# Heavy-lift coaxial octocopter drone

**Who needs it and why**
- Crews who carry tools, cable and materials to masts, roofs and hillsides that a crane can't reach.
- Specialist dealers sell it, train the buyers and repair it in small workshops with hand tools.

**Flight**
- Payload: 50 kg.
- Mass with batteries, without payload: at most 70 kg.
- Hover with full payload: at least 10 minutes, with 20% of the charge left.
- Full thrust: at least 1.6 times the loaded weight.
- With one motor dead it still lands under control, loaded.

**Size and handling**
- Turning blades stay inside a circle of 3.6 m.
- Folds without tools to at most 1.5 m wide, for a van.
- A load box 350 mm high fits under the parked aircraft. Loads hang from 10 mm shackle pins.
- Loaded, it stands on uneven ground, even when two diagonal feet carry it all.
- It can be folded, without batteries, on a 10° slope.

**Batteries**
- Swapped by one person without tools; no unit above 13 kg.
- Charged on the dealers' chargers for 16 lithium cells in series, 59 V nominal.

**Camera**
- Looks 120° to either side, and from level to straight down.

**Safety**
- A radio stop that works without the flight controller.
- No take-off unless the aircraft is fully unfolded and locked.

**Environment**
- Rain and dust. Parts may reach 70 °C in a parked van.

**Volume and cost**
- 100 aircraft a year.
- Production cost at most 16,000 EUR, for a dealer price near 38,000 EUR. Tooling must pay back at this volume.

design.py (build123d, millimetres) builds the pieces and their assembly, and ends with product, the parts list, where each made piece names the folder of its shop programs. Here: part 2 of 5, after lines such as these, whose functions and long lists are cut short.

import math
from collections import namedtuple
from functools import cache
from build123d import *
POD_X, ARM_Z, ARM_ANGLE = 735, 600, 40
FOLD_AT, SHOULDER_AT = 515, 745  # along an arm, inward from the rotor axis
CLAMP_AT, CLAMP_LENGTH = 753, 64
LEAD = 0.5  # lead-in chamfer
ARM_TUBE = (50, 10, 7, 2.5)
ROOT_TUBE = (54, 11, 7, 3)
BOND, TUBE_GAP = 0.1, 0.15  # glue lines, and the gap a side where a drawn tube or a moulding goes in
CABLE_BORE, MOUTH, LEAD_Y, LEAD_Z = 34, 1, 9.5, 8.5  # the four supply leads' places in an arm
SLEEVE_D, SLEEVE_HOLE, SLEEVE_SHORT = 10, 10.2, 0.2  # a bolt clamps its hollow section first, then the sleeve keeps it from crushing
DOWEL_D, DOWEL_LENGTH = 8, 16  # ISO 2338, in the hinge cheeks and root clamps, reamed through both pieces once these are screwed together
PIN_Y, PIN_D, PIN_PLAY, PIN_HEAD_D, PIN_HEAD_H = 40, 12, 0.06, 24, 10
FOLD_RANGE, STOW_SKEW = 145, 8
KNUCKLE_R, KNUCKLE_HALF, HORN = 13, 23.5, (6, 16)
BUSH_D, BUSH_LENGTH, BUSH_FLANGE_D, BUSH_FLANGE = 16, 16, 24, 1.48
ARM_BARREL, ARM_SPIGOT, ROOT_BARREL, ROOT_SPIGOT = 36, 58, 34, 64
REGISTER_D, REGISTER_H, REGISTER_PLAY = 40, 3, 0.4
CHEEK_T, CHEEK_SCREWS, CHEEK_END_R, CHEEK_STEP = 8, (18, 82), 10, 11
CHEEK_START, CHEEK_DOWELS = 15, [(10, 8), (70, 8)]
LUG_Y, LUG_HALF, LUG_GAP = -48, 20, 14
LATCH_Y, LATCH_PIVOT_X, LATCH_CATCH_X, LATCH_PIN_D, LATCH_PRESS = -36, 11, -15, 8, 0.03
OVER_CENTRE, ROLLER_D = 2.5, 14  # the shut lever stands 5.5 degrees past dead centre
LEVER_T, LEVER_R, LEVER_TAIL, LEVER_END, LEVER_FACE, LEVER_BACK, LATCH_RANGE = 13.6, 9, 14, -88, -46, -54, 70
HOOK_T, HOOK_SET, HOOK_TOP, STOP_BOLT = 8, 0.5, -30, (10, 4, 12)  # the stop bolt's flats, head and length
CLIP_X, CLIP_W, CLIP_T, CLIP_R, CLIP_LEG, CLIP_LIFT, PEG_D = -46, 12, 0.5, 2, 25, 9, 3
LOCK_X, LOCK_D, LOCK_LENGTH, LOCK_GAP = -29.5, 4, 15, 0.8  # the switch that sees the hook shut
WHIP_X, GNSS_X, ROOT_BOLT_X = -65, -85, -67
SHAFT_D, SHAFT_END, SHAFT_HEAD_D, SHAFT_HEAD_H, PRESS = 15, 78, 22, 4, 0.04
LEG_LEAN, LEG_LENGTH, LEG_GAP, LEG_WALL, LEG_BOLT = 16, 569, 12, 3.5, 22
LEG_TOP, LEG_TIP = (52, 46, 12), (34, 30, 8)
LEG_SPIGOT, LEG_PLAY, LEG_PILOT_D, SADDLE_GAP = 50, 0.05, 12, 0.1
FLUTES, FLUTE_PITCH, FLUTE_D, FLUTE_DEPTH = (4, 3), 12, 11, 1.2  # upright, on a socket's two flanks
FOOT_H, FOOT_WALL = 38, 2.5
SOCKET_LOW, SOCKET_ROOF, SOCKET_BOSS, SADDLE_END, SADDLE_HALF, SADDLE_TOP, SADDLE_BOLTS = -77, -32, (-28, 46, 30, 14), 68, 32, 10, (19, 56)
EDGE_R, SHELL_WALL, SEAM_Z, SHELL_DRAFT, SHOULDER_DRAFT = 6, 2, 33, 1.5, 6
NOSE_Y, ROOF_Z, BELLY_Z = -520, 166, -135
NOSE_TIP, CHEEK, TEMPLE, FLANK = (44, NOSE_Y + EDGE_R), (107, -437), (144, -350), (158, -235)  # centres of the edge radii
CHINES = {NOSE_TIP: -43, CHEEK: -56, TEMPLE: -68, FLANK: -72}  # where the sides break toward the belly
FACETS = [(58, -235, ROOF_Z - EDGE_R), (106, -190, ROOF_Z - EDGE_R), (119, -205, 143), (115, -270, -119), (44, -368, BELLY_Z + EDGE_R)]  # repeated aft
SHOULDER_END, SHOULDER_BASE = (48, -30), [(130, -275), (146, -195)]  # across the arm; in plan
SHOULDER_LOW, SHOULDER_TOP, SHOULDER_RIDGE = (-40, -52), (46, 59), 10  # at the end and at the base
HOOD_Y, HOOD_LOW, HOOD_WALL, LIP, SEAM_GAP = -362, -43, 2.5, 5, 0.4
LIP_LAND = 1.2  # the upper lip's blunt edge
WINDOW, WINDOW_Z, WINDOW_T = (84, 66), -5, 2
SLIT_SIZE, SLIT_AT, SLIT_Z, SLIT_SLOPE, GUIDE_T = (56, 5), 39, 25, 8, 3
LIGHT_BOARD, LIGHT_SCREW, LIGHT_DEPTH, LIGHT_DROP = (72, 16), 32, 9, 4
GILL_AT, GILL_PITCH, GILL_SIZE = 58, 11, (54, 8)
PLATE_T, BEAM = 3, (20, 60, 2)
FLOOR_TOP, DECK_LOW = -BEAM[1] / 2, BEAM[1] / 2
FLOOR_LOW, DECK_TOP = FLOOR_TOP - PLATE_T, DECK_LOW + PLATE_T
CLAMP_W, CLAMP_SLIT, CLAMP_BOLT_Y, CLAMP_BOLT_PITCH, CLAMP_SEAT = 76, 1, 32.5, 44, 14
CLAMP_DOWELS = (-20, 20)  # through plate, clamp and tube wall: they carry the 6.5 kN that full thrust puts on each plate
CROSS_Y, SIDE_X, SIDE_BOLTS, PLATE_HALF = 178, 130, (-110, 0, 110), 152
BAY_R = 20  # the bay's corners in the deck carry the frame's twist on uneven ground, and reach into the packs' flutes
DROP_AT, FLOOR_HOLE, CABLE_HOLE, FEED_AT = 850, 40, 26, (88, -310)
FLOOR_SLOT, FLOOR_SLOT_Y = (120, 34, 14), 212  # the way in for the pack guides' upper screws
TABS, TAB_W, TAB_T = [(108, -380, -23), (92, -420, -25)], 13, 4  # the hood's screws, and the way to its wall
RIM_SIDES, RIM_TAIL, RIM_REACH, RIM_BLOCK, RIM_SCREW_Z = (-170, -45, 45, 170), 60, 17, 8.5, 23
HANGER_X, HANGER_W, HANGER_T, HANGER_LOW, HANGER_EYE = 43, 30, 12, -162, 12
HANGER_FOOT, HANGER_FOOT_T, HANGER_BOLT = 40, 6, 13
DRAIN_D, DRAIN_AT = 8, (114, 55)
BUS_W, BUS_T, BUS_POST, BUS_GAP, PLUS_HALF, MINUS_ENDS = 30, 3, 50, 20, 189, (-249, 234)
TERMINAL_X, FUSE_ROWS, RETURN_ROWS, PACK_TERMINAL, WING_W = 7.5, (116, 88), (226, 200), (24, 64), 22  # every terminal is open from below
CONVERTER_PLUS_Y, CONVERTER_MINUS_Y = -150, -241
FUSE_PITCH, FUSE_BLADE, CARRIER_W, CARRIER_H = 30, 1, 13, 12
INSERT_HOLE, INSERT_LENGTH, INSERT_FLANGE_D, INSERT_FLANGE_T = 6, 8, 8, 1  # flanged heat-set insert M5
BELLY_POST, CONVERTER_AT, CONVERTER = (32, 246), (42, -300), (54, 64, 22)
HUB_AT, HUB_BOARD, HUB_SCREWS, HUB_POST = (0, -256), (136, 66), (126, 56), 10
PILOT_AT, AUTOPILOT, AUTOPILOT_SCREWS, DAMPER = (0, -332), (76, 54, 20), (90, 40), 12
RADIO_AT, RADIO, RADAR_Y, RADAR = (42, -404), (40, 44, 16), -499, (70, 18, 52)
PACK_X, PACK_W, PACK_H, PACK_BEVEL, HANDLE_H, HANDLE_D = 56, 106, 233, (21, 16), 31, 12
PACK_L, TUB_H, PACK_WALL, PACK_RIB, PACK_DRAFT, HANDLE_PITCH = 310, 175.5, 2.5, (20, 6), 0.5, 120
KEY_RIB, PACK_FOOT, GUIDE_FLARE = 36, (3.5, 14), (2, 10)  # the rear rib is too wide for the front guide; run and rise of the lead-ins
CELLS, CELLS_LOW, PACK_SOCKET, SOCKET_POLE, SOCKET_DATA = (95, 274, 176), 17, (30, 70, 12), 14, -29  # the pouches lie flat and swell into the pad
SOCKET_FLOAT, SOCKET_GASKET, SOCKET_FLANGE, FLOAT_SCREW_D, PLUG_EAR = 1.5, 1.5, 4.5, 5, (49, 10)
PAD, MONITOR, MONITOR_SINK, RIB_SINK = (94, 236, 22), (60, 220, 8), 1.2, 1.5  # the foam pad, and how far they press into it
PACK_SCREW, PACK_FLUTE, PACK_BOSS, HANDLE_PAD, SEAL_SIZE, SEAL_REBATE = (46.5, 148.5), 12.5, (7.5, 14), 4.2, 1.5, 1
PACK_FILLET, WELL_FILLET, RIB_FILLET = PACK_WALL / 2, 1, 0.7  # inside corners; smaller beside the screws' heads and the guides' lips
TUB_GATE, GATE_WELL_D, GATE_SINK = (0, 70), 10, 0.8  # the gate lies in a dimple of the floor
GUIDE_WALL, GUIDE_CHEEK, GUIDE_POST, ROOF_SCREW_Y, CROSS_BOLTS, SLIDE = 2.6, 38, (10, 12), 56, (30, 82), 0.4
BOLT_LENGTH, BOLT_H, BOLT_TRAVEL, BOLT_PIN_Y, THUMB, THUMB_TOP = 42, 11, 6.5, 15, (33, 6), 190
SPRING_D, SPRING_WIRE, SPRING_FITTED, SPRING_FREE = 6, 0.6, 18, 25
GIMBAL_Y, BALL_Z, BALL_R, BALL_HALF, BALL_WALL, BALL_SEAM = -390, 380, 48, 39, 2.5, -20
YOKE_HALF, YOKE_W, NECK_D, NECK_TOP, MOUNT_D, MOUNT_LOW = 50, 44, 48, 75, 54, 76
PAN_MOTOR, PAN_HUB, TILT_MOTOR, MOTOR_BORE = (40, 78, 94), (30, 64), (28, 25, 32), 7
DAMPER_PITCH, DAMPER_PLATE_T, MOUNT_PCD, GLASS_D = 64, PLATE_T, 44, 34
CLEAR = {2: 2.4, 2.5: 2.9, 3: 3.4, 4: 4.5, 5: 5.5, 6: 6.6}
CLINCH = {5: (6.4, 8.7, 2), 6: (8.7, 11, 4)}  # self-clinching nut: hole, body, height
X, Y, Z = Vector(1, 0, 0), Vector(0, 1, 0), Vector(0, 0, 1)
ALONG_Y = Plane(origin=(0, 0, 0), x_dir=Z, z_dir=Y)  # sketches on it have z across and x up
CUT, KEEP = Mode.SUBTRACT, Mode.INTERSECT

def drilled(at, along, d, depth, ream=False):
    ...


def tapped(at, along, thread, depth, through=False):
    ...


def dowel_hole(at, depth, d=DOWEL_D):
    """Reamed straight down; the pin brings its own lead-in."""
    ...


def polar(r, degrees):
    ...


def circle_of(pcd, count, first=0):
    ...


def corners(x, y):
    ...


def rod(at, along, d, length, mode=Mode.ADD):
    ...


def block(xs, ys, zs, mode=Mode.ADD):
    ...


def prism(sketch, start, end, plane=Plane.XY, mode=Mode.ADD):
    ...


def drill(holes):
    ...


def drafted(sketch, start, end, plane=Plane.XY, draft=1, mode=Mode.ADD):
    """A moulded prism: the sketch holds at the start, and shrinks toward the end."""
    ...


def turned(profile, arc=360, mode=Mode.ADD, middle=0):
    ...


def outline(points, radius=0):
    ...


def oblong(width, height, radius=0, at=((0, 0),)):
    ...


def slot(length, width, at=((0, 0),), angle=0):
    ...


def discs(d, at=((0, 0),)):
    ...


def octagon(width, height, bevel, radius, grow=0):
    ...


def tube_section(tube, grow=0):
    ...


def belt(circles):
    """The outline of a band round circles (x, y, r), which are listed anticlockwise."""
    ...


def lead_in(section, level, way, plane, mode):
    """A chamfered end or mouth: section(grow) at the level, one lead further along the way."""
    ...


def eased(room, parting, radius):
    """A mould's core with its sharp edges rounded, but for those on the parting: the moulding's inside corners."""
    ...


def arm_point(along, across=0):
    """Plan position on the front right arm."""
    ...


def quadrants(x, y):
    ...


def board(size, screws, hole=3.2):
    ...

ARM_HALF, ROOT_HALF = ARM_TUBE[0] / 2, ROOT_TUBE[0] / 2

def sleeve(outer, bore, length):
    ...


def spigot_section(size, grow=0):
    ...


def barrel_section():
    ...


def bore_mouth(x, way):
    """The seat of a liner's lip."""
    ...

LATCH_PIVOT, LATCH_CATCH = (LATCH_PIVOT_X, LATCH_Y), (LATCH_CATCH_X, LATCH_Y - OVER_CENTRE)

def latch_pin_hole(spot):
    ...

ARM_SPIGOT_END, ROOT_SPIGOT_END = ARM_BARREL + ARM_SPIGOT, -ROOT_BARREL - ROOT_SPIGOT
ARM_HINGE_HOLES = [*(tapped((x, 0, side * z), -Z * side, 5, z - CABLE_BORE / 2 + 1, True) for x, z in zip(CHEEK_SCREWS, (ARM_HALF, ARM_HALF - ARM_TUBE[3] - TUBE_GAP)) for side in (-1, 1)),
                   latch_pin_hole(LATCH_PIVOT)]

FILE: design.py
HINGE_DOWEL_HOLES = [dowel_hole((*spot, ARM_HALF), 2 * ARM_HALF) for spot in CHEEK_DOWELS]


@cache
def make_arm_hinge():
    with BuildPart() as p:
        prism(barrel_section(), 0, ARM_BARREL, Plane.YZ)
        prism(spigot_section(ARM_TUBE), ARM_BARREL, ARM_SPIGOT_END - LEAD, Plane.YZ)
        lead_in(lambda grow: spigot_section(ARM_TUBE, grow), ARM_SPIGOT_END, -1, Plane.YZ, Mode.ADD)
        prism(discs(REGISTER_D - REGISTER_PLAY), LEAD - REGISTER_H, 0, Plane.YZ)
        lead_in(lambda grow: discs(REGISTER_D - REGISTER_PLAY + 2 * grow), -REGISTER_H, 1, Plane.YZ, Mode.ADD)
        rod((-REGISTER_H, 0, 0), X, CABLE_BORE, ARM_SPIGOT_END + REGISTER_H, CUT)
        block((0, ARM_BARREL), (LUG_Y, -ARM_HALF), (-LUG_GAP / 2, LUG_GAP / 2), CUT)
        bore_mouth(-REGISTER_H, X)
        drill(ARM_HINGE_HOLES + HINGE_DOWEL_HOLES)
    return p.part


def knuckle_plan():
    """Round the pin, with the horn that the folded arm rests on."""
    horn = [Vector(0, PIN_Y) + polar(PIN_Y - ARM_HALF, FOLD_RANGE - 90) + polar(t, FOLD_RANGE) for t in HORN]
    return belt([(-ROOT_BARREL, ROOT_HALF, 0), (KNUCKLE_R / 2, ROOT_HALF, 0), (0, PIN_Y, KNUCKLE_R), *((h.X, h.Y, 0) for h in horn)])


def root_section(end):
    """Lug, full height, and the step down that the cheeks pass over, as far as that y."""
    half = [(end, KNUCKLE_HALF), (CHEEK_STEP, KNUCKLE_HALF), (CHEEK_STEP - 8, ROOT_HALF), (ROOT_TUBE[1] - ROOT_HALF, ROOT_HALF), (LUG_Y, LUG_HALF)]
    with BuildSketch() as s:
        add(outline([*half, *((y, -z) for y, z in half[::-1])]))
        fillet(s.vertices().filter_by_position(Axis.X, LUG_Y + 1, end - 1), 10.5)
        fillet(s.vertices().group_by(Axis.X)[0], 4)
    return s.sketch


SPIGOT_HALF = ROOT_HALF - ROOT_TUBE[3] - TUBE_GAP
SPIGOT_WALL = SPIGOT_HALF - CABLE_BORE / 2
ROOT_HINGE_SEATS = [drilled((0, PIN_Y, KNUCKLE_HALF), -Z, BUSH_D, 2 * KNUCKLE_HALF, True), latch_pin_hole(LATCH_CATCH)]
ROOT_HINGE_HOLES = [drilled((ROOT_BOLT_X, SPIGOT_HALF, 0), -Y, CLEAR[6], 2 * SPIGOT_HALF), tapped((CLIP_X, -SPIGOT_HALF, 0), Y, 4, SPIGOT_WALL + 1, True),
                    *(tapped((x, 0, side * SPIGOT_HALF), -Z * side, 6, SPIGOT_WALL + 1, True) for x in (GNSS_X, WHIP_X) for side in (-1, 1)),
                    drilled((LOCK_X, -ROOT_HALF, 0), Y, LOCK_D + BOND, ROOT_HALF - CABLE_BORE / 2 + 1)]


@cache
def make_root_hinge():
    with BuildPart() as p:
        prism(root_section(ROOT_HALF), -ROOT_BARREL, 0, Plane.YZ)
        prism(knuckle_plan(), -KNUCKLE_HALF, KNUCKLE_HALF)
        prism(spigot_section(ROOT_TUBE), ROOT_SPIGOT_END + LEAD, -ROOT_BARREL, Plane.YZ)
        lead_in(lambda grow: spigot_section(ROOT_TUBE, grow), ROOT_SPIGOT_END, 1, Plane.YZ, Mode.ADD)
        rod((0, 0, 0), -X, CABLE_BORE, -ROOT_SPIGOT_END, CUT)
        rod((0, 0, 0), -X, REGISTER_D, REGISTER_H + LEAD, CUT)
        block((-ROOT_BARREL, 0), (LUG_Y, -ROOT_HALF), (-LUG_GAP / 2, LUG_GAP / 2), CUT)
        bore_mouth(-REGISTER_H - LEAD, -X)
        drill([*ROOT_HINGE_SEATS, *ROOT_HINGE_HOLES, drilled((0, PIN_Y, -KNUCKLE_HALF), Z, BUSH_D, 1, True)])
    return p.part


def cheek_plan():
    return belt([(0, PIN_Y, KNUCKLE_R), (CHEEK_START, 0, CHEEK_END_R), (CHEEK_SCREWS[1], 0, CHEEK_END_R)])


CHEEK_HOLES = [*(drilled((x, 0, CHEEK_T), -Z, CLEAR[5], CHEEK_T) for x in CHEEK_SCREWS), drilled((0, PIN_Y, CHEEK_T), -Z, PIN_D, CHEEK_T, True)]
CHEEK_DOWEL_HOLES = [dowel_hole((*spot, CHEEK_T), CHEEK_T) for spot in CHEEK_DOWELS]  # the dowels place the pin's bore and carry the 5.2 kN of full thrust


@cache
def make_hinge_cheek():
    with BuildPart() as p:
        prism(cheek_plan(), 0, CHEEK_T)
        drill(CHEEK_HOLES + CHEEK_DOWEL_HOLES)
    return p.part


# The pin's screw draws the disc springs up to 5.5 kN. The cheeks pinch the bushes' flanges, and some 18 N m of friction keep a folded arm where it is put.
PIN_LENGTH, PIN_R = 2 * (ARM_HALF + CHEEK_T) + 2.5, (PIN_D - PIN_PLAY) / 2
PIN_PROFILE = [(PIN_R - LEAD, -PIN_LENGTH), (PIN_R, LEAD - PIN_LENGTH), (PIN_R, 0), (PIN_HEAD_D / 2, 0), (PIN_HEAD_D / 2, PIN_HEAD_H - 1), (PIN_HEAD_D / 2 - 1, PIN_HEAD_H)]
PIN_THREAD = tapped((0, 0, -PIN_LENGTH), Z, 6, 11)


@cache
def make_hinge_pin():
    with BuildPart() as p:
        turned([(0, -PIN_LENGTH), *PIN_PROFILE, (0, PIN_HEAD_H)])
        drill([PIN_THREAD])
    return p.part


BUSH_R = (BUSH_D + PRESS) / 2
BUSH_PROFILE = [(BUSH_R - LEAD, -BUSH_LENGTH), (BUSH_R, 1 - BUSH_LENGTH), (BUSH_R, 0), (BUSH_FLANGE_D / 2, 0), (BUSH_FLANGE_D / 2, BUSH_FLANGE)]


@cache
def make_hinge_bush():
    with BuildPart() as p:
        turned([(PIN_D / 2, -BUSH_LENGTH), *BUSH_PROFILE, (PIN_D / 2 + LEAD, BUSH_FLANGE), (PIN_D / 2, BUSH_FLANGE - LEAD)])
    return p.part


LATCH_PIN_R = (LATCH_PIN_D + LATCH_PRESS) / 2
LATCH_PIN_PROFILE = [(LATCH_PIN_R - LEAD, 0), (LATCH_PIN_R, 1), (LATCH_PIN_R, 2 * LUG_HALF - LEAD), (LATCH_PIN_R - LEAD, 2 * LUG_HALF)]
HOOK_TIP = LATCH_CATCH_X - ROLLER_D / 2  # the stop bolt's head, on the roller
HOOK_FACE = HOOK_TIP - STOP_BOLT[1] - HOOK_SET
HOOK_BACK = HOOK_FACE - HOOK_T
PEG_AT, ROLLER_BORE = (CLIP_X, (LEVER_FACE + LEVER_BACK) / 2), LATCH_PIN_D + LATCH_PRESS + 0.04


@cache
def make_latch_roller():
    return sleeve(ROLLER_D, ROLLER_BORE, LEVER_T)


@cache
def make_latch_pin():
    with BuildPart() as p:
        turned([(0, 0), *LATCH_PIN_PROFILE, (0, 2 * LUG_HALF)])
    return p.part


def lever_plan():
    """A hook whose stop bolt is set to draw the roller in with 1 kN. Its neck springs 0.12 over dead centre, beyond which the load pulls it shut; the tail stops it when open."""
    tail = Vector(LATCH_PIVOT_X, LATCH_Y) + polar(LEVER_TAIL, math.degrees(math.asin((-ARM_HALF - LATCH_Y) / LEVER_TAIL)) - LATCH_RANGE)
    with BuildSketch() as s:
        add(belt([(LATCH_PIVOT_X, LATCH_Y, LEVER_R), (HOOK_BACK + 2, HOOK_TOP - 2, 2), (HOOK_BACK, LEVER_BACK, 0), (LATCH_PIVOT_X, LEVER_BACK + 3, 3), (tail.X, tail.Y, 0)]))
        add(slot(HOOK_FACE - LEVER_END, LEVER_FACE - LEVER_BACK, [((HOOK_FACE + LEVER_END) / 2, (LEVER_FACE + LEVER_BACK) / 2)]))
        fillet([v for v in s.vertices() if abs(v.X - HOOK_BACK) < 0.01 and abs(v.Y - LEVER_FACE) < 0.01], 3.2)
        add(oblong(1.5 * ROLLER_D, 30, 3.5, [(HOOK_FACE + 0.75 * ROLLER_D, LATCH_CATCH[1] - ROLLER_D / 2 - 0.1 + 15)]), mode=CUT)
    return s.sketch


LEVER_PIVOT = drilled((LATCH_PIVOT_X, LATCH_Y, LEVER_T / 2), -Z, LATCH_PIN_D + 0.1, LEVER_T, True)
HOOK_THREAD = tapped((HOOK_BACK, LATCH_Y, 0), X, 6, HOOK_T + 1, True)
PEG_HOLE = dowel_hole((*PEG_AT, LEVER_T / 2), LEVER_T, PEG_D)


@cache
def make_latch_lever():
    with BuildPart() as p:
        prism(lever_plan(), -LEVER_T / 2, LEVER_T / 2)
        drill([LEVER_PIVOT, HOOK_THREAD, PEG_HOLE])
    return p.part


CLIP_BENDS = [(LEVER_T / 2 + 0.1 - CLIP_R, 90), (CLIP_LEG, -30), (10, 0)]  # each leg from the middle: flat, then bend
CLIP_EYE, CLIP_EYE_Z = PEG_D + 0.6, -PEG_AT[1] - ROOT_HALF


@cache
def make_latch_clip():
    """The safety catch: the eye of its upper leg drops over the peg of the shut lever, and a thumb must lift it off."""
    with BuildPart() as p:
        with BuildSketch(Plane.XZ):
            with BuildLine():
                for side in (-1, 1):
                    spot, way = Vector(0, CLIP_T / 2), 90 - 90 * side
                    for flat, bend in CLIP_BENDS:
                        spot = Line(spot, spot + polar(flat, way)) @ 1
                        if bend:
                            spot = JernArc(spot, polar(1, way), CLIP_R + CLIP_T / 2, side * bend) @ 1
                            way += side * bend
            trace(line_width=CLIP_T)
        extrude(amount=CLIP_W / 2, both=True)
        rod((0, 0, 0), Z, CLEAR[4], CLIP_T, CUT)
        rod((-LEVER_T, 0, CLIP_EYE_Z), X, CLIP_EYE, 2 * LEVER_T, CUT)
    return p.part


# ================================================================ legs
LEG_FLOOR = (ARM_Z - ROOT_HALF) / math.cos(math.radians(LEG_LEAN)) - LEG_GAP  # along the leg from its top to the floor


def leg_frame(hand):
    """The leg's top, seen from its socket."""
    return Pos(0, 0, -ROOT_HALF) * Rot(0, 0, hand * ARM_ANGLE) * Rot(0, -LEG_LEAN, 0) * Pos(0, 0, -LEG_GAP)


def leg_section(down, grow=0):
    width, depth, bevel = (a + (b - a) * down / LEG_LENGTH for a, b in zip(LEG_TOP, LEG_TIP))
    return Pos(0, 0, -down) * octagon(width, depth, bevel, 6.5, grow)


def leg_body(top, end, grow=0):
    with BuildPart() as p:
        loft([leg_section(top, grow), leg_section(end, grow)], ruled=True)
    return p.part


LEG_HOLE = drilled((0, LEG_TOP[1] / 2, -LEG_BOLT), -Y, CLEAR[6], LEG_TOP[1])


def leg_spigot(grow=0):
    return Pos(0, 0, LEG_SPIGOT) * leg_section(LEG_SPIGOT, grow)


def leg_core():
    """The hollow, and the pilot through the tip that holds the core's far end in the mould."""
    return leg_body(0, LEG_LENGTH - LEG_WALL, -LEG_WALL) + Solid.make_cone(LEG_PILOT_D / 2, LEG_PILOT_D / 2 - 1, 16, Plane((0, 0, LEG_WALL - LEG_LENGTH), z_dir=-Z))


@cache
def make_leg():
    """Its top is milled parallel to seat in the socket, and one bolt frees it."""
    with BuildPart() as p:
        add(leg_body(LEG_SPIGOT, LEG_LENGTH))
        prism(leg_spigot(), -LEG_SPIGOT, 0)
        add(leg_core(), mode=CUT)
        drill([LEG_HOLE])
    return p.part


def foot_level(height):
    """A level plane so high over the floor, in the foot's coordinates, whose origin is the leg's tip."""
    return Plane((0, 0, LEG_LENGTH - LEG_FLOOR), z_dir=Z.rotate(Axis.Y, LEG_LEAN)).offset(height)


def foot_body():
    with BuildPart() as p:
        add(Pos(0, 0, LEG_LENGTH) * leg_body(LEG_LENGTH - FOOT_H, LEG_FLOOR + 10, FOOT_WALL))
        split(bisect_by=foot_level(0))
        split(bisect_by=foot_level(FOOT_H), keep=Keep.BOTTOM)
        fillet(p.faces().sort_by(Axis.Z)[0].edges(), 2)
    return p.part


def foot_room():
    return Pos(0, 0, LEG_LENGTH) * leg_body(LEG_LENGTH - 2 * FOOT_H, LEG_LENGTH)


@cache
def make_foot():
    with BuildPart() as p:
        add(foot_body())
        add(foot_room(), mode=CUT)
    return p.part


def socket_plan(hand):
    back, front, half, bevel = SOCKET_BOSS
    boss = [Vector(q).rotate(Axis.Z, ARM_ANGLE) for q in ((front, half - bevel), (front - bevel, half), (back + bevel, half), (back, half - bevel))]
    points = [(SADDLE_END, -SADDLE_HALF), (SADDLE_END, SADDLE_HALF), *((q.X, q.Y) for q in boss), (-10, -SADDLE_HALF)]
    return outline([(x, hand * y) for x, y in points], 3)


def flute_spots(hand):
    _, front, half, bevel = SOCKET_BOSS
    toward_boss = (Vector(front, half - bevel).rotate(Axis.Z, ARM_ANGLE) - (SADDLE_END, SADDLE_HALF)).normalized()
    spots = [Vector(SADDLE_END, side * SADDLE_HALF) + way * FLUTE_PITCH * (k + 1) + way.cross(Z) * side * (FLUTE_D / 2 - FLUTE_DEPTH)
             for side, way, count in zip((-1, 1), (-X, toward_boss), FLUTES) for k in range(count)]
    return [(spot.X, hand * spot.Y) for spot in spots]


def saddle_cheeks():
    return oblong(SADDLE_END - 5, SADDLE_HALF - ROOT_HALF - SADDLE_GAP, at=[(SADDLE_END / 2 - 0.5, side * (SADDLE_HALF + ROOT_HALF + SADDLE_GAP) / 2) for side in (-1, 1)])


def socket_pocket():
    return oblong(17, 2 * SADDLE_HALF - 8, 6.5, [(SADDLE_END - 12, 0)])


def socket_holes(hand):
    frame, half = Plane(leg_frame(hand)), SOCKET_BOSS[2]
    way = frame.y_dir * -hand
    entry = frame.from_local_coords((0, hand * half, -LEG_BOLT))
    return [*(drilled((x, SADDLE_HALF, 0), -Y, CLEAR[6], 2 * SADDLE_HALF) for x in SADDLE_BOLTS), drilled(entry, way, CLEAR[6], 10), tapped(entry, way, 6, 2 * half + 3)]


def leg_socket(hand):
    with BuildPart() as p:
        prism(socket_plan(hand), SOCKET_LOW, -ROOT_HALF)
        prism(saddle_cheeks(), -ROOT_HALF, SADDLE_TOP)
        prism(socket_pocket(), SOCKET_LOW, SOCKET_ROOF, mode=CUT)
        prism(discs(FLUTE_D, flute_spots(hand)), SOCKET_LOW, SOCKET_ROOF, mode=CUT)
        prism(leg_spigot(LEG_PLAY), -70, 0, Plane(leg_frame(hand)), CUT)
        drill(socket_holes(hand))
    return p.part


@cache
def make_leg_socket_a():
    return leg_socket(1)


@cache
def make_leg_socket_b():
    return leg_socket(-1)


# ================================================================ fuselage skin
def rounded_hull(points, depth):
    with BuildPart() as p:
        ConvexPolyhedron(points)
    return p.solid().offset_3d([], EDGE_R - depth, kind=Kind.ARC)


def leaning(plan, corner, z, draft=SHELL_DRAFT):
    """A corner of a plan at the seam, carried to that height along walls that lean in."""
    k = plan.index(corner)
    before, after = ((Vector(plan[i % len(plan)]) - Vector(corner)).normalized() for i in (k - 1, k + 1))
    return (*tuple(Vector(corner) + (before + after) * abs(z - SEAM_Z) * math.tan(math.radians(draft)) / before.cross(after).length)[:2], z)


@cache
def skin(depth):
    """The fuselage with its four shoulders, so far under its surface."""
    half = [*CHINES, *((x, -y) for x, y in (FLANK, TEMPLE, CHEEK))]
    plan = [*half, *((-x, y) for x, y in half[::-1])]
    points = [*((x, y, SEAM_Z) for x, y in half), *(leaning(plan, (x, y), CHINES[x, -abs(y)]) for x, y in half), *FACETS, *((x, -y, z) for x, y, z in FACETS)]
    hull = rounded_hull([*points, *((-x, y, z) for x, y, z in points)], depth)
    plan = [*(tuple(arm_point(SHOULDER_AT + EDGE_R, across))[:2] for across in SHOULDER_END), *SHOULDER_BASE]
    top = [Vector(leaning(plan, corner, SHOULDER_TOP[k // 2], SHOULDER_DRAFT)) for k, corner in enumerate(plan)]
    top[0] += (top[1] - top[0]).normalized() * (SHOULDER_END[0] - SHOULDER_RIDGE)
    shoulder = [*((x, y, SEAM_Z) for x, y in plan), *(leaning(plan, corner, SHOULDER_LOW[k // 2]) for k, corner in enumerate(plan)), *top]
    return hull.fuse(*(rounded_hull([(a * x, b * y, z) for x, y, z in shoulder], depth) for a, b in corners(1, 1)))


def facet(a, b, along, z):
    """A plane on the side from a to b, so far along it, facing out."""
    way = (Vector(b) - Vector(a)).normalized()
    level = way.cross(Z) * math.copysign(1, way.cross(Z).dot(Vector(a)))
    out = level.rotate(Axis((0, 0, 0), Z.cross(level)), SHELL_DRAFT)
    return Plane(Vector(*a, z) + way * along - level * (SEAM_Z - z) * math.tan(math.radians(SHELL_DRAFT)) + out * EDGE_R, x_dir=Z.cross(level), z_dir=out)


def skin_slice(depth, low, high, plan=None):
    with BuildPart() as p:
        prism(plan or oblong(600, 1200), low, high)
        add(skin(depth), mode=KEEP)
    return p.part


def bay_opening():
    with BuildSketch() as s:
        Rectangle(2 * PACK_X + PACK_W + 4, PACK_L + 4)
        add(oblong(KEY_RIB + 5, 2 * PACK_RIB[1] + 6, at=[(x, PACK_L / 2) for x in (-PACK_X, PACK_X)]))
        add(oblong(THUMB[0] + 3, 2 * (PACK_RIB[1] + THUMB[1] + BOLT_TRAVEL + 3), at=[(x, -PACK_L / 2) for x in (-PACK_X, PACK_X)]))
        fillet(s.vertices(), 3.2)
    return s.sketch


ROOF_SCREWS = corners(PACK_X, PACK_L / 2 + ROOF_SCREW_Y)
ROOF_HOLES = [drilled((x, y, ROOF_Z), -Z, CLEAR[4], SHELL_WALL + 1) for x, y in ROOF_SCREWS]
BELLY_HOLES = [drilled((x, y, BELLY_Z), Z, CLEAR[3], SHELL_WALL + 1) for x, y in corners(*BELLY_POST)]


def gimbal_opening():
    return discs(MOUNT_D + 6, [(0, GIMBAL_Y)])


def hanger_openings():
    return oblong(HANGER_T + 4, HANGER_W + 4, 3.2, corners(HANGER_X, CROSS_Y))


@cache
def make_upper_shell():
    with BuildPart() as p:
        add(skin_slice(0, SEAM_Z + SEAM_GAP, ROOF_Z + 1))
        add(skin(SHELL_WALL), mode=CUT)
        prism(bay_opening(), ROOF_Z - 20, ROOF_Z + 1, mode=CUT)
        drill(ROOF_HOLES)
    return p.part


TAIL = (-CHEEK[0], -CHEEK[1]), (CHEEK[0], -CHEEK[1])

RIM_FACETS = [*(((side * FLANK[0], FLANK[1]), (side * FLANK[0], -FLANK[1]), y - FLANK[1]) for side in (-1, 1) for y in RIM_SIDES),
              *((*TAIL, CHEEK[0] + side * RIM_TAIL) for side in (-1, 1))]
RIM_SEATS = [facet(*place, RIM_SCREW_Z) for place in RIM_FACETS]
RIM_PLACES = [Plane(Vector(a[0], a[1], SEAM_Z) + (Vector(b) - Vector(a)).normalized() * along + out * (EDGE_R - SHELL_WALL), x_dir=-out).location
              for (a, b, along), seat in zip(RIM_FACETS, RIM_SEATS) for out in [seat.x_dir.cross(Z)]]
SIDE_WALL_HOLES = [*(drilled(seat.origin, -seat.z_dir, CLEAR[3], SHELL_WALL + 1) for seat in RIM_SEATS),
                   *(drilled(vent.origin, -vent.z_dir, 8, SHELL_WALL + 1) for k in range(-3, 4) for z in (-14, 0, 14) for vent in [facet(*TAIL, CHEEK[0] + 13 * k, z)])]  # air outlets
NOTCH_LOW = -ROOT_HALF - 0.6


def root_notches():
    spot = arm_point(SHOULDER_AT - 4)
    with BuildSketch() as s:
        for a, b in corners(1, 1):
            with Locations((a * spot.X, b * spot.Y)):
                RectangleRounded(36, -2 * NOTCH_LOW, 6.5, rotation=-a * b * ARM_ANGLE)
    return s.sketch


def hood_plan(grow=0):
    return oblong(400, 200, at=[(0, HOOD_Y - 100 + grow)])


@cache
def make_lower_shell():
    with BuildPart() as p:
        add(skin_slice(0, BELLY_Z - 1, SEAM_Z))
        add(skin(SHELL_WALL), mode=CUT)
        prism(gimbal_opening() + hanger_openings(), BELLY_Z - 1, BELLY_Z + 40, mode=CUT)
        prism(root_notches(), NOTCH_LOW, SEAM_Z, mode=CUT)
        prism(hood_plan(), HOOD_LOW, SEAM_Z, mode=CUT)
        drill([*BELLY_HOLES, *SIDE_WALL_HOLES])
    return p.part


@cache
def make_rim_bracket():
    """Its x runs in from the shells' seam. It is screwed to the deck and the lower shell, and centres the upper one."""
    low, tilt = RIM_SCREW_Z - SEAM_Z - 7, math.tan(math.radians(SHELL_DRAFT))
    with BuildPart() as p:
        prism(outline([(0, 0), (-low * tilt, low), (RIM_BLOCK, low), (RIM_BLOCK, 0), (RIM_REACH + 7, 0), (RIM_REACH + 7, TAB_T), (3.7, TAB_T), (1, 2.2)]), -TAB_W / 2, TAB_W / 2, Plane.XZ)
        seat = RIM_PLACES[0].inverse() * RIM_SEATS[0].location
        drill([drilled((RIM_REACH, 0, TAB_T), -Z, CLEAR[3], TAB_T), drilled(seat.position, -Plane(seat).z_dir, 2.2, RIM_BLOCK + 3)])
    return p.part


def slit_plane(side):
    return Plane(facet((side * NOSE_TIP[0], NOSE_TIP[1]), (side * CHEEK[0], CHEEK[1]), SLIT_AT, SLIT_Z).location * Rot(0, 0, side * SLIT_SLOPE))


def gill_plane(side):
    return facet((side * CHEEK[0], CHEEK[1]), (side * TEMPLE[0], TEMPLE[1]), GILL_AT, WINDOW_Z)


FRONT = facet((-NOSE_TIP[0], NOSE_TIP[1]), NOSE_TIP, NOSE_TIP[0], WINDOW_Z)
TAB_SCREWS = [(side * x, y) for x, y, _ in TABS for side in (-1, 1)]


@cache
def make_nose_hood():
    with BuildSketch() as fingers:
        for x, y, way in TABS:
            SlotCenterPoint(Vector(x, y) + polar(20, way), (x, y), TAB_W)
        mirror(about=Plane.YZ)
    with BuildPart() as p:
        add(skin_slice(0, HOOD_LOW + SEAM_GAP, SEAM_Z, hood_plan(-SEAM_GAP)))
        add(skin_slice(HOOD_WALL, HOOD_LOW - LIP, SEAM_Z + LIP, hood_plan(LIP)))  # lips behind both shells
        add(skin(HOOD_WALL + 2), mode=CUT)
        extrude(skin_slice(HOOD_WALL + 2, SEAM_Z, SEAM_Z + LIP - LIP_LAND).faces().sort_by(Axis.Z)[-1], LIP, Z, mode=CUT)  # blunts the lip under the sloping canopy
        add(skin_slice(HOOD_WALL, HOOD_LOW + LIP, SEAM_Z - LIP, hood_plan(-LIP)), mode=CUT)
        block((-CHEEK[0] + 30, CHEEK[0] - 30), (NOSE_Y, HOOD_Y), (HOOD_LOW - LIP, HOOD_LOW + SEAM_GAP), CUT)  # passes the radar on its way down
        add(skin_slice(HOOD_WALL + 0.5, DECK_TOP, DECK_TOP + TAB_T, fingers.sketch))
        drill([drilled((x, y, DECK_TOP + TAB_T), -Z, CLEAR[3], TAB_T) for x, y in TAB_SCREWS])
        prism(oblong(WINDOW[0] + 3, WINDOW[1] + 3, 3), -WINDOW_T - 2, -1, FRONT)
        prism(oblong(WINDOW[0] + 0.6, WINDOW[1] + 0.6, 3.3), -WINDOW_T, 1, FRONT, CUT)
        prism(oblong(WINDOW[0] - 8, WINDOW[1] - 8, 3), -WINDOW_T - 3, 1, FRONT, CUT)
        posts = [(x, -LIGHT_DROP) for x in (-LIGHT_SCREW, LIGHT_SCREW)]
        for side in (-1, 1):
            prism(discs(6, posts), -LIGHT_DEPTH, -1, slit_plane(side))
            prism(discs(1.7, posts), -LIGHT_DEPTH, -2, slit_plane(side), CUT)
            prism(slot(SLIT_SIZE[0] + 0.2, SLIT_SIZE[1] + 0.2), -GUIDE_T - 2, 1, slit_plane(side), CUT)
            prism(slot(*GILL_SIZE, [(k * GILL_PITCH, 0) for k in (-1, 0, 1)], 90), -HOOD_WALL - 3, 1, gill_plane(side), CUT)
    return p.part


def window_plan():
    return oblong(*WINDOW, 3)


@cache
def make_radar_window():
    with BuildPart() as p:
        prism(window_plan(), 0, WINDOW_T)
    return p.part


@cache
def make_light_guide():
    with BuildPart() as p:
        prism(slot(*SLIT_SIZE), 0, GUIDE_T)
    return p.part


@cache
def make_light_board():
    return board(LIGHT_BOARD, [(-LIGHT_SCREW, 0), (LIGHT_SCREW, 0)], 2.4)


# ================================================================ frame
def shifted(spots, x, y):
    return [(a + x, b + y) for a, b in spots]


CLAMP_BOLTS = [spot for along, across in corners(CLAMP_BOLT_PITCH / 2, CLAMP_BOLT_Y) for spot in quadrants(*tuple(arm_point(CLAMP_AT + CLAMP_LENGTH / 2 + along, across))[:2])]
CROSS_SCREWS, GUIDE_BOLTS = [spot for x in CROSS_BOLTS for spot in corners(x, CROSS_Y)], corners(PACK_X, CROSS_Y)
HANGER_BOLTS = corners(HANGER_X - HANGER_BOLT, CROSS_Y)  # each hanger's other bolt is the guide's
BEAM_BOLTS = [(x, y) for x in (-SIDE_X, SIDE_X) for y in SIDE_BOLTS]
DROPS = quadrants(*tuple(arm_point(DROP_AT))[:2])
FEEDS = [*((side * FEED_AT[0], FEED_AT[1]) for side in (-1, 1)), (0, GIMBAL_Y)]
RIM_SCREWS = [tuple((place * Pos(RIM_REACH, 0, 0)).position)[:2] for place in RIM_PLACES]
HUB_POSTS = shifted(corners(HUB_SCREWS[0] / 2, HUB_SCREWS[1] / 2), *HUB_AT)
AUTOPILOT_FEET = corners(AUTOPILOT_SCREWS[0] / 2, AUTOPILOT_SCREWS[1] / 2)
RADIO_EARS = [(0, side * (RADIO[1] / 2 + 5)) for side in (-1, 1)]
CONVERTER_EARS = [(0, side * (CONVERTER[1] / 2 + 5)) for side in (-1, 1)]
SOCKET_EARS = [(0, side * (PACK_SOCKET[1] / 2 + 12)) for side in (-1, 1)]
RADAR_SCREWS = [(side * 25, RADAR_Y) for side in (-1, 1)]
GIMBAL_DAMPERS = corners(DAMPER_PITCH / 2, DAMPER_PITCH / 2)


def plate_outline(nose):
    lobe = [tuple(arm_point(CLAMP_AT, side * CLAMP_W / 2))[:2] for side in (1, -1)]
    quarter = [(PLATE_HALF, -203), *lobe, (lobe[1][0] + 1, -345), (100, -432)]
    half = [*((x, -y) for x, y in quarter[::-1]), *quarter, nose]
    return outline([*half, *((-x, y) for x, y in half[::-1])], 3)


def connector_plan(grow=0):
    return oblong(PACK_SOCKET[0] + 2 * grow, PACK_SOCKET[1] + 2 * grow, 3)


def floor_plan():
    """Closed under the packs, it roofs the bus bars: rain from the bay drains at its sides, and leaves the belly at the hangers."""
    with BuildSketch() as s:
        add(plate_outline((38, RADAR_Y - RADAR[1] / 2)))
        for opening in (discs(FLOOR_HOLE, DROPS), discs(CABLE_HOLE, FEEDS), *(Pos(x, 0) * connector_plan(SOCKET_FLOAT) for x in (-PACK_X, PACK_X)),
                        discs(DRAIN_D, corners(*DRAIN_AT)), oblong(*FLOOR_SLOT, [(0, -FLOOR_SLOT_Y), (0, FLOOR_SLOT_Y)]), oblong(164, 146, 24, [(0, 339)]),
                        oblong(76, 38, 14, [(0, -456)]), discs(CLEAR[3], RADAR_SCREWS),
                        discs(CLEAR[5], [*CLAMP_BOLTS, *CROSS_SCREWS, *GUIDE_BOLTS, *BEAM_BOLTS, (0, -CROSS_Y), (0, CROSS_Y)])):
            add(opening, mode=CUT)
    return s.sketch


def deck_opening():
    """Its notches hold the packs' ribs low down, where the draft has taken them off the guides."""
    play = SLIDE - round(pack_inset(DECK_TOP - FLOOR_TOP), 1)
    with BuildSketch() as s:
        add(oblong(2 * PACK_X + PACK_W + 3, PACK_L + 1, BAY_R))
        for end, rib in PACK_RIBS.items():
            add(oblong(rib + 2 * play, 2 * (PACK_RIB[1] + play), 2, [(x, end * PACK_L / 2) for x in (-PACK_X, PACK_X)]))
    return s.sketch


def deck_plan():
    with BuildSketch() as s:
        add(plate_outline((60, -440)))
        for opening in (deck_opening(), discs(CABLE_HOLE, DROPS + FEEDS),
                        oblong(150, 188, 24, [(0, 318)]), oblong(76, 84, 14, [(0, -262)]), discs(CLEAR[5], [*CLAMP_BOLTS, *CROSS_SCREWS, *GUIDE_BOLTS, *BEAM_BOLTS]), discs(CLEAR[4], ROOF_SCREWS)):
            add(opening, mode=CUT)
    return s.sketch


def plate_threads(spots):
    return [tapped((x, y, PLATE_T), -Z, 3, PLATE_T, True) for x, y in spots]


PLATE_DOWELS = [drilled((x, y, PLATE_T), -Z, DOWEL_D + 0.1, PLATE_T) for along in CLAMP_DOWELS for x, y in quadrants(*tuple(arm_point(CLAMP_AT + CLAMP_LENGTH / 2 + along))[:2])]
FLOOR_THREADS = plate_threads([*corners(*BELLY_POST), *shifted(GIMBAL_DAMPERS, 0, GIMBAL_Y),
                               *(q for side in (-1, 1) for q in shifted(SOCKET_EARS, side * PACK_X, 0) + shifted(CONVERTER_EARS, side * CONVERTER_AT[0], CONVERTER_AT[1]))])
DECK_THREADS = plate_threads([*TAB_SCREWS, *RIM_SCREWS, *HUB_POSTS, *shifted(AUTOPILOT_FEET, *PILOT_AT), *(q for side in (-1, 1) for q in shifted(RADIO_EARS, side * RADIO_AT[0], RADIO_AT[1]))])


@cache
def make_floor_plate():
    with BuildPart() as p:
        prism(floor_plan(), 0, PLATE_T)
        drill([*FLOOR_THREADS, *PLATE_DOWELS])
    return p.part


@cache
def make_deck():
    with BuildPart() as p:
        prism(deck_plan(), 0, PLATE_T)
        drill([*DECK_THREADS, *PLATE_DOWELS])
    return p.part


CROSS_HALF, SIDE_HALF = SIDE_X - BEAM[0] / 2 - 0.5, CROSS_Y + BEAM[0] / 2
CROSS_HOLES = [*(drilled((x, 0, DECK_LOW), -Z, SLEEVE_HOLE, BEAM[1]) for x, y in CROSS_SCREWS + GUIDE_BOLTS if y > 0),
               drilled((0, 0, DECK_LOW), -Z, 11, 4), drilled((0, 0, FLOOR_TOP), Z, CLEAR[5], 4)]
SIDE_HOLES = [drilled((x, 0, DECK_LOW), -Z, SLEEVE_HOLE, BEAM[1]) for x in SIDE_BOLTS]


def beam_section():
    return oblong(*BEAM[:2], 0.5) - oblong(BEAM[0] - 2 * BEAM[2], BEAM[1] - 2 * BEAM[2], 0.5)


def beam(half, holes):
    with BuildPart() as p:
        prism(beam_section(), -half, half, Plane.YZ)
        drill(holes)
    return p.part


@cache
def make_crossbeam():
    return beam(CROSS_HALF, CROSS_HOLES)


@cache
def make_side_beam():
    return beam(SIDE_HALF, SIDE_HOLES)


BEAM_SLEEVE = (6, BEAM[1] - SLEEVE_SHORT)


@cache
def make_beam_sleeve():
    return sleeve(SLEEVE_D, *BEAM_SLEEVE)


CLAMP_HOLES = [*(drilled((x, y, DECK_LOW), -Z, CLEAR[5], DECK_LOW) for x, y in corners(CLAMP_BOLT_PITCH / 2, CLAMP_BOLT_Y)),
               drilled((0, CLAMP_BOLT_Y, DECK_LOW), -Z, CLEAR[4], DECK_LOW), tapped((0, -CLAMP_BOLT_Y, CLAMP_SLIT / 2), Z, 4, 13)]
CLAMP_DOWEL_HOLES = [dowel_hole((x, 0, DECK_LOW), DECK_LOW - ROOT_HALF) for x in CLAMP_DOWELS]
CLAMP_COUNTERBORE = drilled((0, CLAMP_BOLT_Y, DECK_LOW), -Z, 8, DECK_LOW - CLAMP_SEAT)


def clamp_section():
    return oblong(CLAMP_W, DECK_LOW - CLAMP_SLIT / 2, 1, [(0, (DECK_LOW + CLAMP_SLIT / 2) / 2)]) - tube_section(ROOT_TUBE)


@cache
def make_root_clamp():
    with BuildPart() as p:
        prism(clamp_section(), -CLAMP_LENGTH / 2, CLAMP_LENGTH / 2, Plane.YZ)
        drill([*CLAMP_HOLES, CLAMP_COUNTERBORE, *CLAMP_DOWEL_HOLES])
    return p.part


HANGER_LENGTH = FLOOR_LOW - HANGER_LOW
HANGER_HOLES = [drilled((x, 0, 0), -Z, CLEAR[5], HANGER_FOOT_T) for x in (-HANGER_BOLT, HANGER_BOLT)]
EYE_AT = (0, HANGER_W / 2 - HANGER_LENGTH)


def hanger_plan():
    return belt([(HANGER_W / 2, 0, 0), (-HANGER_W / 2, 0, 0), (*EYE_AT, HANGER_W / 2)])


def hanger_window():
    return slot(58, 14, [(0, -60)], 90)


@cache
def make_payload_hanger():
    """Its foot takes two of the frame's sleeved bolts, both tightened from below."""
    with BuildPart() as p:
        prism(hanger_plan() - hanger_window() - discs(HANGER_EYE, [EYE_AT]), -HANGER_T / 2, HANGER_T / 2, Plane.YZ)
        prism(oblong(HANGER_FOOT, HANGER_W), -HANGER_FOOT_T, 0)
        drill(HANGER_HOLES)
    return p.part


def pair(x, y):
    return [(-x, y), (x, y)]


BUS_POSTS, CARRIER_Y = [(0, -CROSS_Y), (0, CROSS_Y)], sum(FUSE_ROWS) / 2
CARRIERS, FUSE_OUTLETS = [(0, -CARRIER_Y), (0, CARRIER_Y)], corners(TERMINAL_X + FUSE_PITCH, FUSE_ROWS[0] - CARRIER_Y)
PLUS_NUTS = {5: [*(spot for y in FUSE_ROWS for spot in corners(TERMINAL_X, y)), *pair(TERMINAL_X, CONVERTER_PLUS_Y)], 6: pair(PACK_TERMINAL[0], -PACK_TERMINAL[1])}
MINUS_NUTS = {5: [*(spot for y in RETURN_ROWS for spot in corners(TERMINAL_X, y)), *pair(TERMINAL_X, CONVERTER_MINUS_Y)], 6: pair(*PACK_TERMINAL)}


def bar_plan(ends, nuts, screws):
    with BuildSketch() as s:
        add(oblong(BUS_W, ends[1] - ends[0], 4, [(0, sum(ends) / 2)]))
        add(oblong(2 * PACK_TERMINAL[0] + WING_W, WING_W, 4, [(0, nuts[6][0][1])]))
        for holes in (discs(CLEAR[5], screws), *(discs(CLINCH[d][0], spots) for d, spots in nuts.items())):
            add(holes, mode=CUT)
    return s.sketch


def minus_plan():
    return bar_plan(MINUS_ENDS, MINUS_NUTS, BUS_POSTS)


def plus_plan():
    return bar_plan((-PLUS_HALF, PLUS_HALF), PLUS_NUTS, BUS_POSTS + CARRIERS)


@cache
def make_bus_bar():
    with BuildPart() as p:
        prism(minus_plan(), -BUS_T, 0)
    return p.part


@cache
def make_fuse_bar():
    with BuildPart() as p:
        prism(plus_plan(), -BUS_T, 0)
    return p.part


@cache
def make_fuse_carrier():
    """It straddles the plus bar. Fuse and lug are screwed onto the flange of a brass insert, so that no plastic is in the joint."""
    x, y = FUSE_OUTLETS[0]
    with BuildPart() as p:
        prism(oblong(2 * x, CARRIER_W) + slot(2 * y + CARRIER_W, CARRIER_W, pair(x, 0), 90), 0, CARRIER_H)
        prism(oblong(BUS_W + 0.4, 2 * CARRIER_W), 0, BUS_T, mode=CUT)
        for spots, face in (([(0, 0)], BUS_T), (FUSE_OUTLETS, 0)):
            prism(discs(INSERT_HOLE, spots), 0, CARRIER_H, mode=CUT)
            prism(discs(INSERT_FLANGE_D + 0.2, spots), face, face + INSERT_FLANGE_T, mode=CUT)
    return p.part


DUCT = (-15, 7.5, 150, 11, 2)  # inner side, outer side, half length, height, wall


@cache
def make_cable_duct():
    inner, outer, half, high, wall = DUCT
    with BuildPart() as p:
        block((inner, outer), (-half, half), (0, high))
        block((inner + wall, outer - wall), (-half, half), (wall, high), CUT)
        prism(oblong(7, 14, at=[(inner + 3.5, y) for y in (-140, -55, 55, 140)]), high - wall, high)  # fingers over the cable
        drill([drilled((0, y, wall), -Z, 9.5, wall) for y in SIDE_BOLTS])  # clear of the bolts' heads
    return p.part


@cache
def make_hub_board():
    return board(HUB_BOARD, corners(HUB_SCREWS[0] / 2, HUB_SCREWS[1] / 2))


# ================================================================ packs, guides and latches
RIB_TOP, LID_SEAT, PACK_SCREWS = TUB_H + PACK_WALL, TUB_H + PACK_WALL + 0.5, corners(*PACK_SCREW)
CELLS_TOP = CELLS_LOW + CELLS[2]
PAD_FACE = CELLS_TOP + PAD[2]
MONITOR_LOW = PAD_FACE - MONITOR_SINK


def pack_plan(grow=0):
    return oblong(PACK_W + 2 * grow, PACK_L + 2 * grow, 6 + grow)


PACK_RIBS = {-1: PACK_RIB[0], 1: KEY_RIB}  # front and rear
PLUG_SCREWS = [(0, -PLUG_EAR[0]), (0, PLUG_EAR[0])]


def ribs_plan():
    return Sketch() + [oblong(rib, 4 * PACK_RIB[1], 4.5, [(0, end * (PACK_L / 2 - PACK_RIB[1]))]) for end, rib in PACK_RIBS.items()]


def pack_inset(z):
    """How far the draft, and low down the lead-in, take the tub's wall in."""
    return (TUB_H - z) * math.tan(math.radians(PACK_DRAFT)) + PACK_FOOT[0] * max(0, 1 - z / PACK_FOOT[1])


def tub_plan(z, depth):
    """With a hollow rib at each end that runs in the guide, and a flute at each corner for a screw boss."""
    inset = depth + pack_inset(z)
    x, y, points = PACK_W / 2 - inset, PACK_L / 2 - inset, []
    for end, width in PACK_RIBS.items():
        rib = width / 2 - inset
        quarter = [(x, y - PACK_FLUTE), (x - PACK_FLUTE, y - PACK_FLUTE), (x - PACK_FLUTE, y), (rib, y), (rib, y + PACK_RIB[1])]
        points += [(end * a, end * b) for a, b in [*quarter, *((-a, b) for a, b in quarter[::-1])]]
    with BuildSketch(Plane.XY.offset(z)) as s:
        add(outline(points))
        roots = [v for v in s.vertices() if abs(v.X) < KEY_RIB / 2 + 1 and abs(v.Y) < y + 1]
        fillet([v for v in s.vertices() if abs(v.X) > KEY_RIB / 2 + 1 and (abs(v.X) > x - 1 or abs(v.Y) > y - 1) or abs(v.Y) > y + 1], 4.5 - depth)
        fillet([s.vertices().sort_by_distance(spot)[0] for spot in corners(x - PACK_FLUTE, y - PACK_FLUTE)], PACK_FILLET + depth)
        fillet([s.vertices().sort_by_distance(root)[0] for root in roots], RIB_FILLET + depth)
    return s.sketch


def tub_body(depth):
    with BuildPart() as p:
        loft([tub_plan(z, depth) for z in (depth, PACK_FOOT[1], TUB_H)], ruled=True)
    return p.part


@cache
def tub_room():
    with BuildPart() as p:
        add(tub_body(PACK_WALL))
        fillet(p.faces().sort_by(Axis.Z)[0].edges(), PACK_FILLET)
    return p.part


TUB_PILOTS = [drilled((x, y, TUB_H), -Z, 3.1, PACK_BOSS[1] - 2) for x, y in PACK_SCREWS]
PLUG_PILOTS = [drilled((x, y, PLUG_EAR[1]), -Z, 2.3, PLUG_EAR[1] - PACK_WALL) for x, y in PLUG_SCREWS]


@cache
def make_lid_seal():
    """It lies in a rebate of the tub's rim, and the lid squeezes it by a third."""
    with BuildPart() as p:
        prism(tub_plan(TUB_H, 0) - tub_plan(TUB_H, SEAL_SIZE), -SEAL_REBATE, SEAL_SIZE - SEAL_REBATE)
    return p.part


@cache
def make_pack_tub():
    with BuildPart() as p:
        add(tub_body(0))
        drafted(pack_plan(), TUB_H, TUB_H - PACK_WALL)
        drafted(discs(PACK_BOSS[0], PACK_SCREWS), TUB_H - PACK_WALL, TUB_H - PACK_BOSS[1])
        add([tub_room(), make_lid_seal()], mode=CUT)
        drafted(discs(GATE_WELL_D + 2 * PACK_WALL, [TUB_GATE]), PACK_WALL, PACK_WALL + GATE_SINK, draft=45)
        drafted(discs(GATE_WELL_D, [TUB_GATE]), 0, GATE_SINK, draft=45, mode=CUT)  # keeps the gate's scar off the floor plate
        drafted(discs(6.6, PLUG_SCREWS), PACK_WALL, PLUG_EAR[1])
        drafted(oblong(2, CELLS[1] - 12, at=[(x, 0) for x in (-40, -22, 22, 40)]), PACK_WALL, CELLS_LOW)  # the cells stand on these
        prism(connector_plan(0.5), 0, PACK_WALL, mode=CUT)
        for hole in TUB_PILOTS + PLUG_PILOTS:
            add(Solid.make_cone(hole.d / 2, hole.d / 2 - 0.12, hole.depth, Plane(hole.at, z_dir=hole.along)), mode=CUT)
    return p.part


def lid_body(grow):
    x, (run, rise) = PACK_W / 2 + grow, PACK_BEVEL
    top, knee = (x - run - grow * 0.67, PACK_H + grow), (x, PACK_H - rise + grow * 0.49)
    with BuildPart() as p:
        drafted(pack_plan(grow), TUB_H, PACK_H, draft=PACK_DRAFT)
        prism(outline([(x, TUB_H), knee, top, (-top[0], top[1]), (-x, knee[1]), (-x, TUB_H)]), -PACK_L, PACK_L, Plane.XZ, KEEP)
    return p.part


def lid_wells(grow=0):
    """The screws' wells, open to the corners of the lid."""
    x, y = (size / 2 - PACK_FLUTE + PACK_WALL / 2 - grow for size in (PACK_W, PACK_L))
    with BuildPart() as p:
        drafted(oblong(40, 40, 3 + grow, corners(x + 20, y + 20)), LID_SEAT - (LID_SEAT - TUB_H) * bool(grow), PACK_H, draft=-PACK_DRAFT)
        if not grow:
            fillet(p.edges().group_by(Axis.Z)[0], WELL_FILLET)
    return p.part


def lid_room():
    return eased(lid_body(-PACK_WALL) - lid_wells(PACK_WALL), Plane.XY.offset(TUB_H), PACK_FILLET)


SWITCH_LEAN = Y.rotate(Axis.X, PACK_DRAFT)
SWITCH_AT = Vector(0, PACK_L / 2 - (PACK_H - 15 - TUB_H) * math.tan(math.radians(PACK_DRAFT)), PACK_H - 15)
SWITCH_HOLE = drilled(SWITCH_AT, -SWITCH_LEAN, 12.2, PACK_WALL + 1)
HANDLE_SCREWS = [(0, -HANDLE_PITCH / 2), (0, HANDLE_PITCH / 2)]


def lid_holes():
    with BuildPart() as p:
        prism(discs(4.2, PACK_SCREWS), TUB_H, LID_SEAT)
        drafted(discs(CLEAR[5] + 0.1, HANDLE_SCREWS), PACK_H, PACK_H - HANDLE_PAD)
    return p.part


@cache
def make_pack_lid(drilled_out=True):
    with BuildPart() as p:
        add(lid_body(0))
        prism(ribs_plan(), TUB_H, RIB_TOP)  # ears over the tub's ribs, which the latch bolt holds
        add([lid_room(), lid_wells()], mode=CUT)
        drafted(oblong(56, 20, 4, HANDLE_SCREWS), PACK_H - PACK_WALL, PACK_H - HANDLE_PAD)
        rib, end = MONITOR[0] / 2 + 1.5, MONITOR[1] / 2 + 1.5
        for plan, low in ((oblong(1.5, PAD[1] - 4, at=[(-rib, 0), (rib, 0)]), PAD_FACE - RIB_SINK),  # hold the cells down through the pad
                          (oblong(7, 1.5, at=corners(rib - 3.5, end)), PAD_FACE + 1), (oblong(7, 1.5, at=corners(rib - 3.5, end - 20)), MONITOR_LOW + MONITOR[2])):  # cage the protection module
            drafted(plan, PACK_H - 2, low, draft=PACK_DRAFT)
        add(lid_holes(), mode=CUT)
        if drilled_out:
            drill([SWITCH_HOLE])
    return p.part


GUIDE_TOP, GUIDE_W = ROOF_Z - SHELL_WALL, PACK_RIB[0] + 2 * (SLIDE + GUIDE_WALL)
BOLT_LOW = FLOOR_TOP + RIB_TOP + 1
BOLT_MID = BOLT_LOW + BOLT_H / 2
SPRING_SEAT, GUIDE_BOLT_Y = BOLT_LENGTH - 9, CROSS_Y - PACK_L / 2
BOLT_WAY_END = SPRING_SEAT + SPRING_FITTED - 2
GUIDE_HOLES = [tapped((0, GUIDE_BOLT_Y, DECK_TOP), Z, 5, 20), tapped((0, ROOF_SCREW_Y, DECK_TOP), Z, 4, 11), tapped((0, ROOF_SCREW_Y, GUIDE_TOP), -Z, 4, 9)]
BOLT_HOLES = [drilled((GUIDE_W / 2, BOLT_PIN_Y, BOLT_MID), -X, 3, GUIDE_W), drilled((0, BOLT_WAY_END, BOLT_MID), Y, SPRING_D + 0.8, 2)]


def guide_section():
    """Its y runs away from the pack's end. The screw ports have the taps' core sizes."""
    groove = PACK_RIB[1] + SLIDE
    with BuildSketch() as s:
        add(oblong(GUIDE_W, GUIDE_CHEEK - SLIDE, 1, [(0, (GUIDE_CHEEK + SLIDE) / 2)]))
        add(oblong(KEY_RIB + 2 * (SLIDE + GUIDE_WALL + 1), PACK_RIB[1] + GUIDE_WALL, 1, [(0, (groove + GUIDE_WALL + SLIDE) / 2)]))  # lips, thick enough for either groove
        add(oblong(GUIDE_W - 2 * GUIDE_WALL, 2 * GUIDE_CHEEK, 0.5, [(0, groove - GUIDE_CHEEK), (0, groove + GUIDE_WALL + GUIDE_CHEEK)]), mode=CUT)
        add(oblong(GUIDE_WALL, BOLT_WAY_END - groove, at=[(0, (BOLT_WAY_END + groove) / 2 + 1)]))
        add(discs(10, [(0, GUIDE_BOLT_Y)]) + oblong(*GUIDE_POST, 1, [(0, BOLT_WAY_END + GUIDE_POST[1] / 2)]))
        for hole in GUIDE_HOLES[:2]:
            add(discs(hole.d, [(0, hole.at.Y)]), mode=CUT)
    return s.sketch


def bolt_way():
    return oblong(GUIDE_W - 2 * GUIDE_WALL, BOLT_WAY_END + 8, 4.5, [(0, BOLT_WAY_END / 2 - 4)])


def groove_wall(rib):
    """One side of the groove for that rib, as (z, x), flared at the top."""
    half, (run, rise) = rib / 2 + SLIDE, GUIDE_FLARE
    return [(DECK_TOP - rise, half), (GUIDE_TOP - rise, half), (GUIDE_TOP + rise, half + 2 * run)]


def guide(rib):
    prism(guide_section(), DECK_TOP, GUIDE_TOP)
    prism(outline([*groove_wall(rib), *((z, -x) for z, x in groove_wall(rib)[::-1])]), 0, PACK_RIB[1] + SLIDE, ALONG_Y, CUT)
    drill(GUIDE_HOLES)


@cache
def make_pack_guide():
    with BuildPart() as p:
        guide(PACK_RIB[0])
        prism(bolt_way(), BOLT_LOW, GUIDE_TOP, mode=CUT)
        drill(BOLT_HOLES)
    return p.part


@cache
def make_rear_guide():
    with BuildPart() as p:
        guide(KEY_RIB)
    return p.part


@cache
def make_latch_bolt():
    """Drawn shut, in the guide's coordinates. The pack's rib pushes it back on the way down. It bears over 27 from pin to tail, so the tab doesn't cock it."""
    near = PACK_RIB[1] + SLIDE + 1
    with BuildPart() as p:
        prism(outline([(SLIDE, BOLT_LOW), (BOLT_LENGTH, BOLT_LOW), (BOLT_LENGTH, BOLT_LOW + BOLT_H), (near, BOLT_LOW + BOLT_H), (SLIDE, BOLT_LOW + 3)]), -PACK_RIB[0] / 2, PACK_RIB[0] / 2, Plane.YZ)
        block((-9, 9), (near, near + THUMB[1]), (BOLT_LOW + BOLT_H, ROOF_Z + 2))
        middle = (ROOF_Z + 1 + THUMB_TOP) / 2
        prism(oblong(THUMB_TOP - ROOF_Z - 1, THUMB[0], 3, [(middle, 0)]) - oblong(11, THUMB[0] - 12, 2, [(middle, 0)]), near, near + THUMB[1], ALONG_Y)
        prism(slot(BOLT_TRAVEL + 3 + PRESS, 3.6, [(BOLT_PIN_Y - BOLT_TRAVEL / 2, BOLT_MID)]), -GUIDE_W / 2, GUIDE_W / 2, Plane.YZ, CUT)
        rod((0, SPRING_SEAT, BOLT_MID), Y, SPRING_D + 0.8, BOLT_LENGTH - SPRING_SEAT, CUT)
    return p.part


@cache
def make_latch_spring():
    return sleeve(SPRING_D, SPRING_D - 2 * SPRING_WIRE, SPRING_FITTED)


# ================================================================ camera gimbal
MOUNT_SCREWS, PAN_SCREWS, TILT_SCREWS = circle_of(MOUNT_PCD, 3, 30), circle_of(25, 3, 90), circle_of(19, 3, 30)
NECK_SCREW_Z, NECK_SEAT, TILT_SEAT, DRIVER_Z, CAMERA_BACK = 70, 20, 45, 112, 22
FACE_SCREWS, FACE_POST_D, FACE_SEAT, FACE_END = corners(29, 21), 9, BALL_SEAM - 0.5, BALL_SEAM + 3  # z, x of the screws that close the ball
FACE_LUG = FACE_END + 0.2  # the lugs in the ball's body stand clear of the face, so that the rims meet first
TILT_PIN_SEAT, TILT_PIN_LENGTH, TILT_FLANGE, TILT_PIN_SCREWS = 4 - YOKE_HALF, 13, (22, 2), (-7.5, 7.5)
YOKE_WAY = [(0, 0, PAN_HUB[1] + 4), (0, 0, 56), (17, 0, 52), (45.5, 0, 32), (45.5, 0, 0), (BALL_HALF - 4, 0, 0)]
YOKE_SIDE = [(YOKE_HALF, 0), (YOKE_HALF, 36), (NECK_D / 2, 55)]
CHANNEL = [(42, -3.5), (52, -3.5), (52, 37), (27, 55), (27, 51), (18, 57.5), (3.5, 60.5), (3.5, 65), (-3.5, 65), (-3.5, 53), (17, 49.6), (42, 32.2)]  # x, z


def damper_plate_plan():
    return oblong(DAMPER_PITCH + 14, DAMPER_PITCH + 14, 7) - discs(CLEAR[3], GIMBAL_DAMPERS + MOUNT_SCREWS) - discs(CABLE_HOLE)


@cache
def make_damper_plate():
    with BuildPart() as p:
        prism(damper_plate_plan(), 0, DAMPER_PLATE_T)
    return p.part
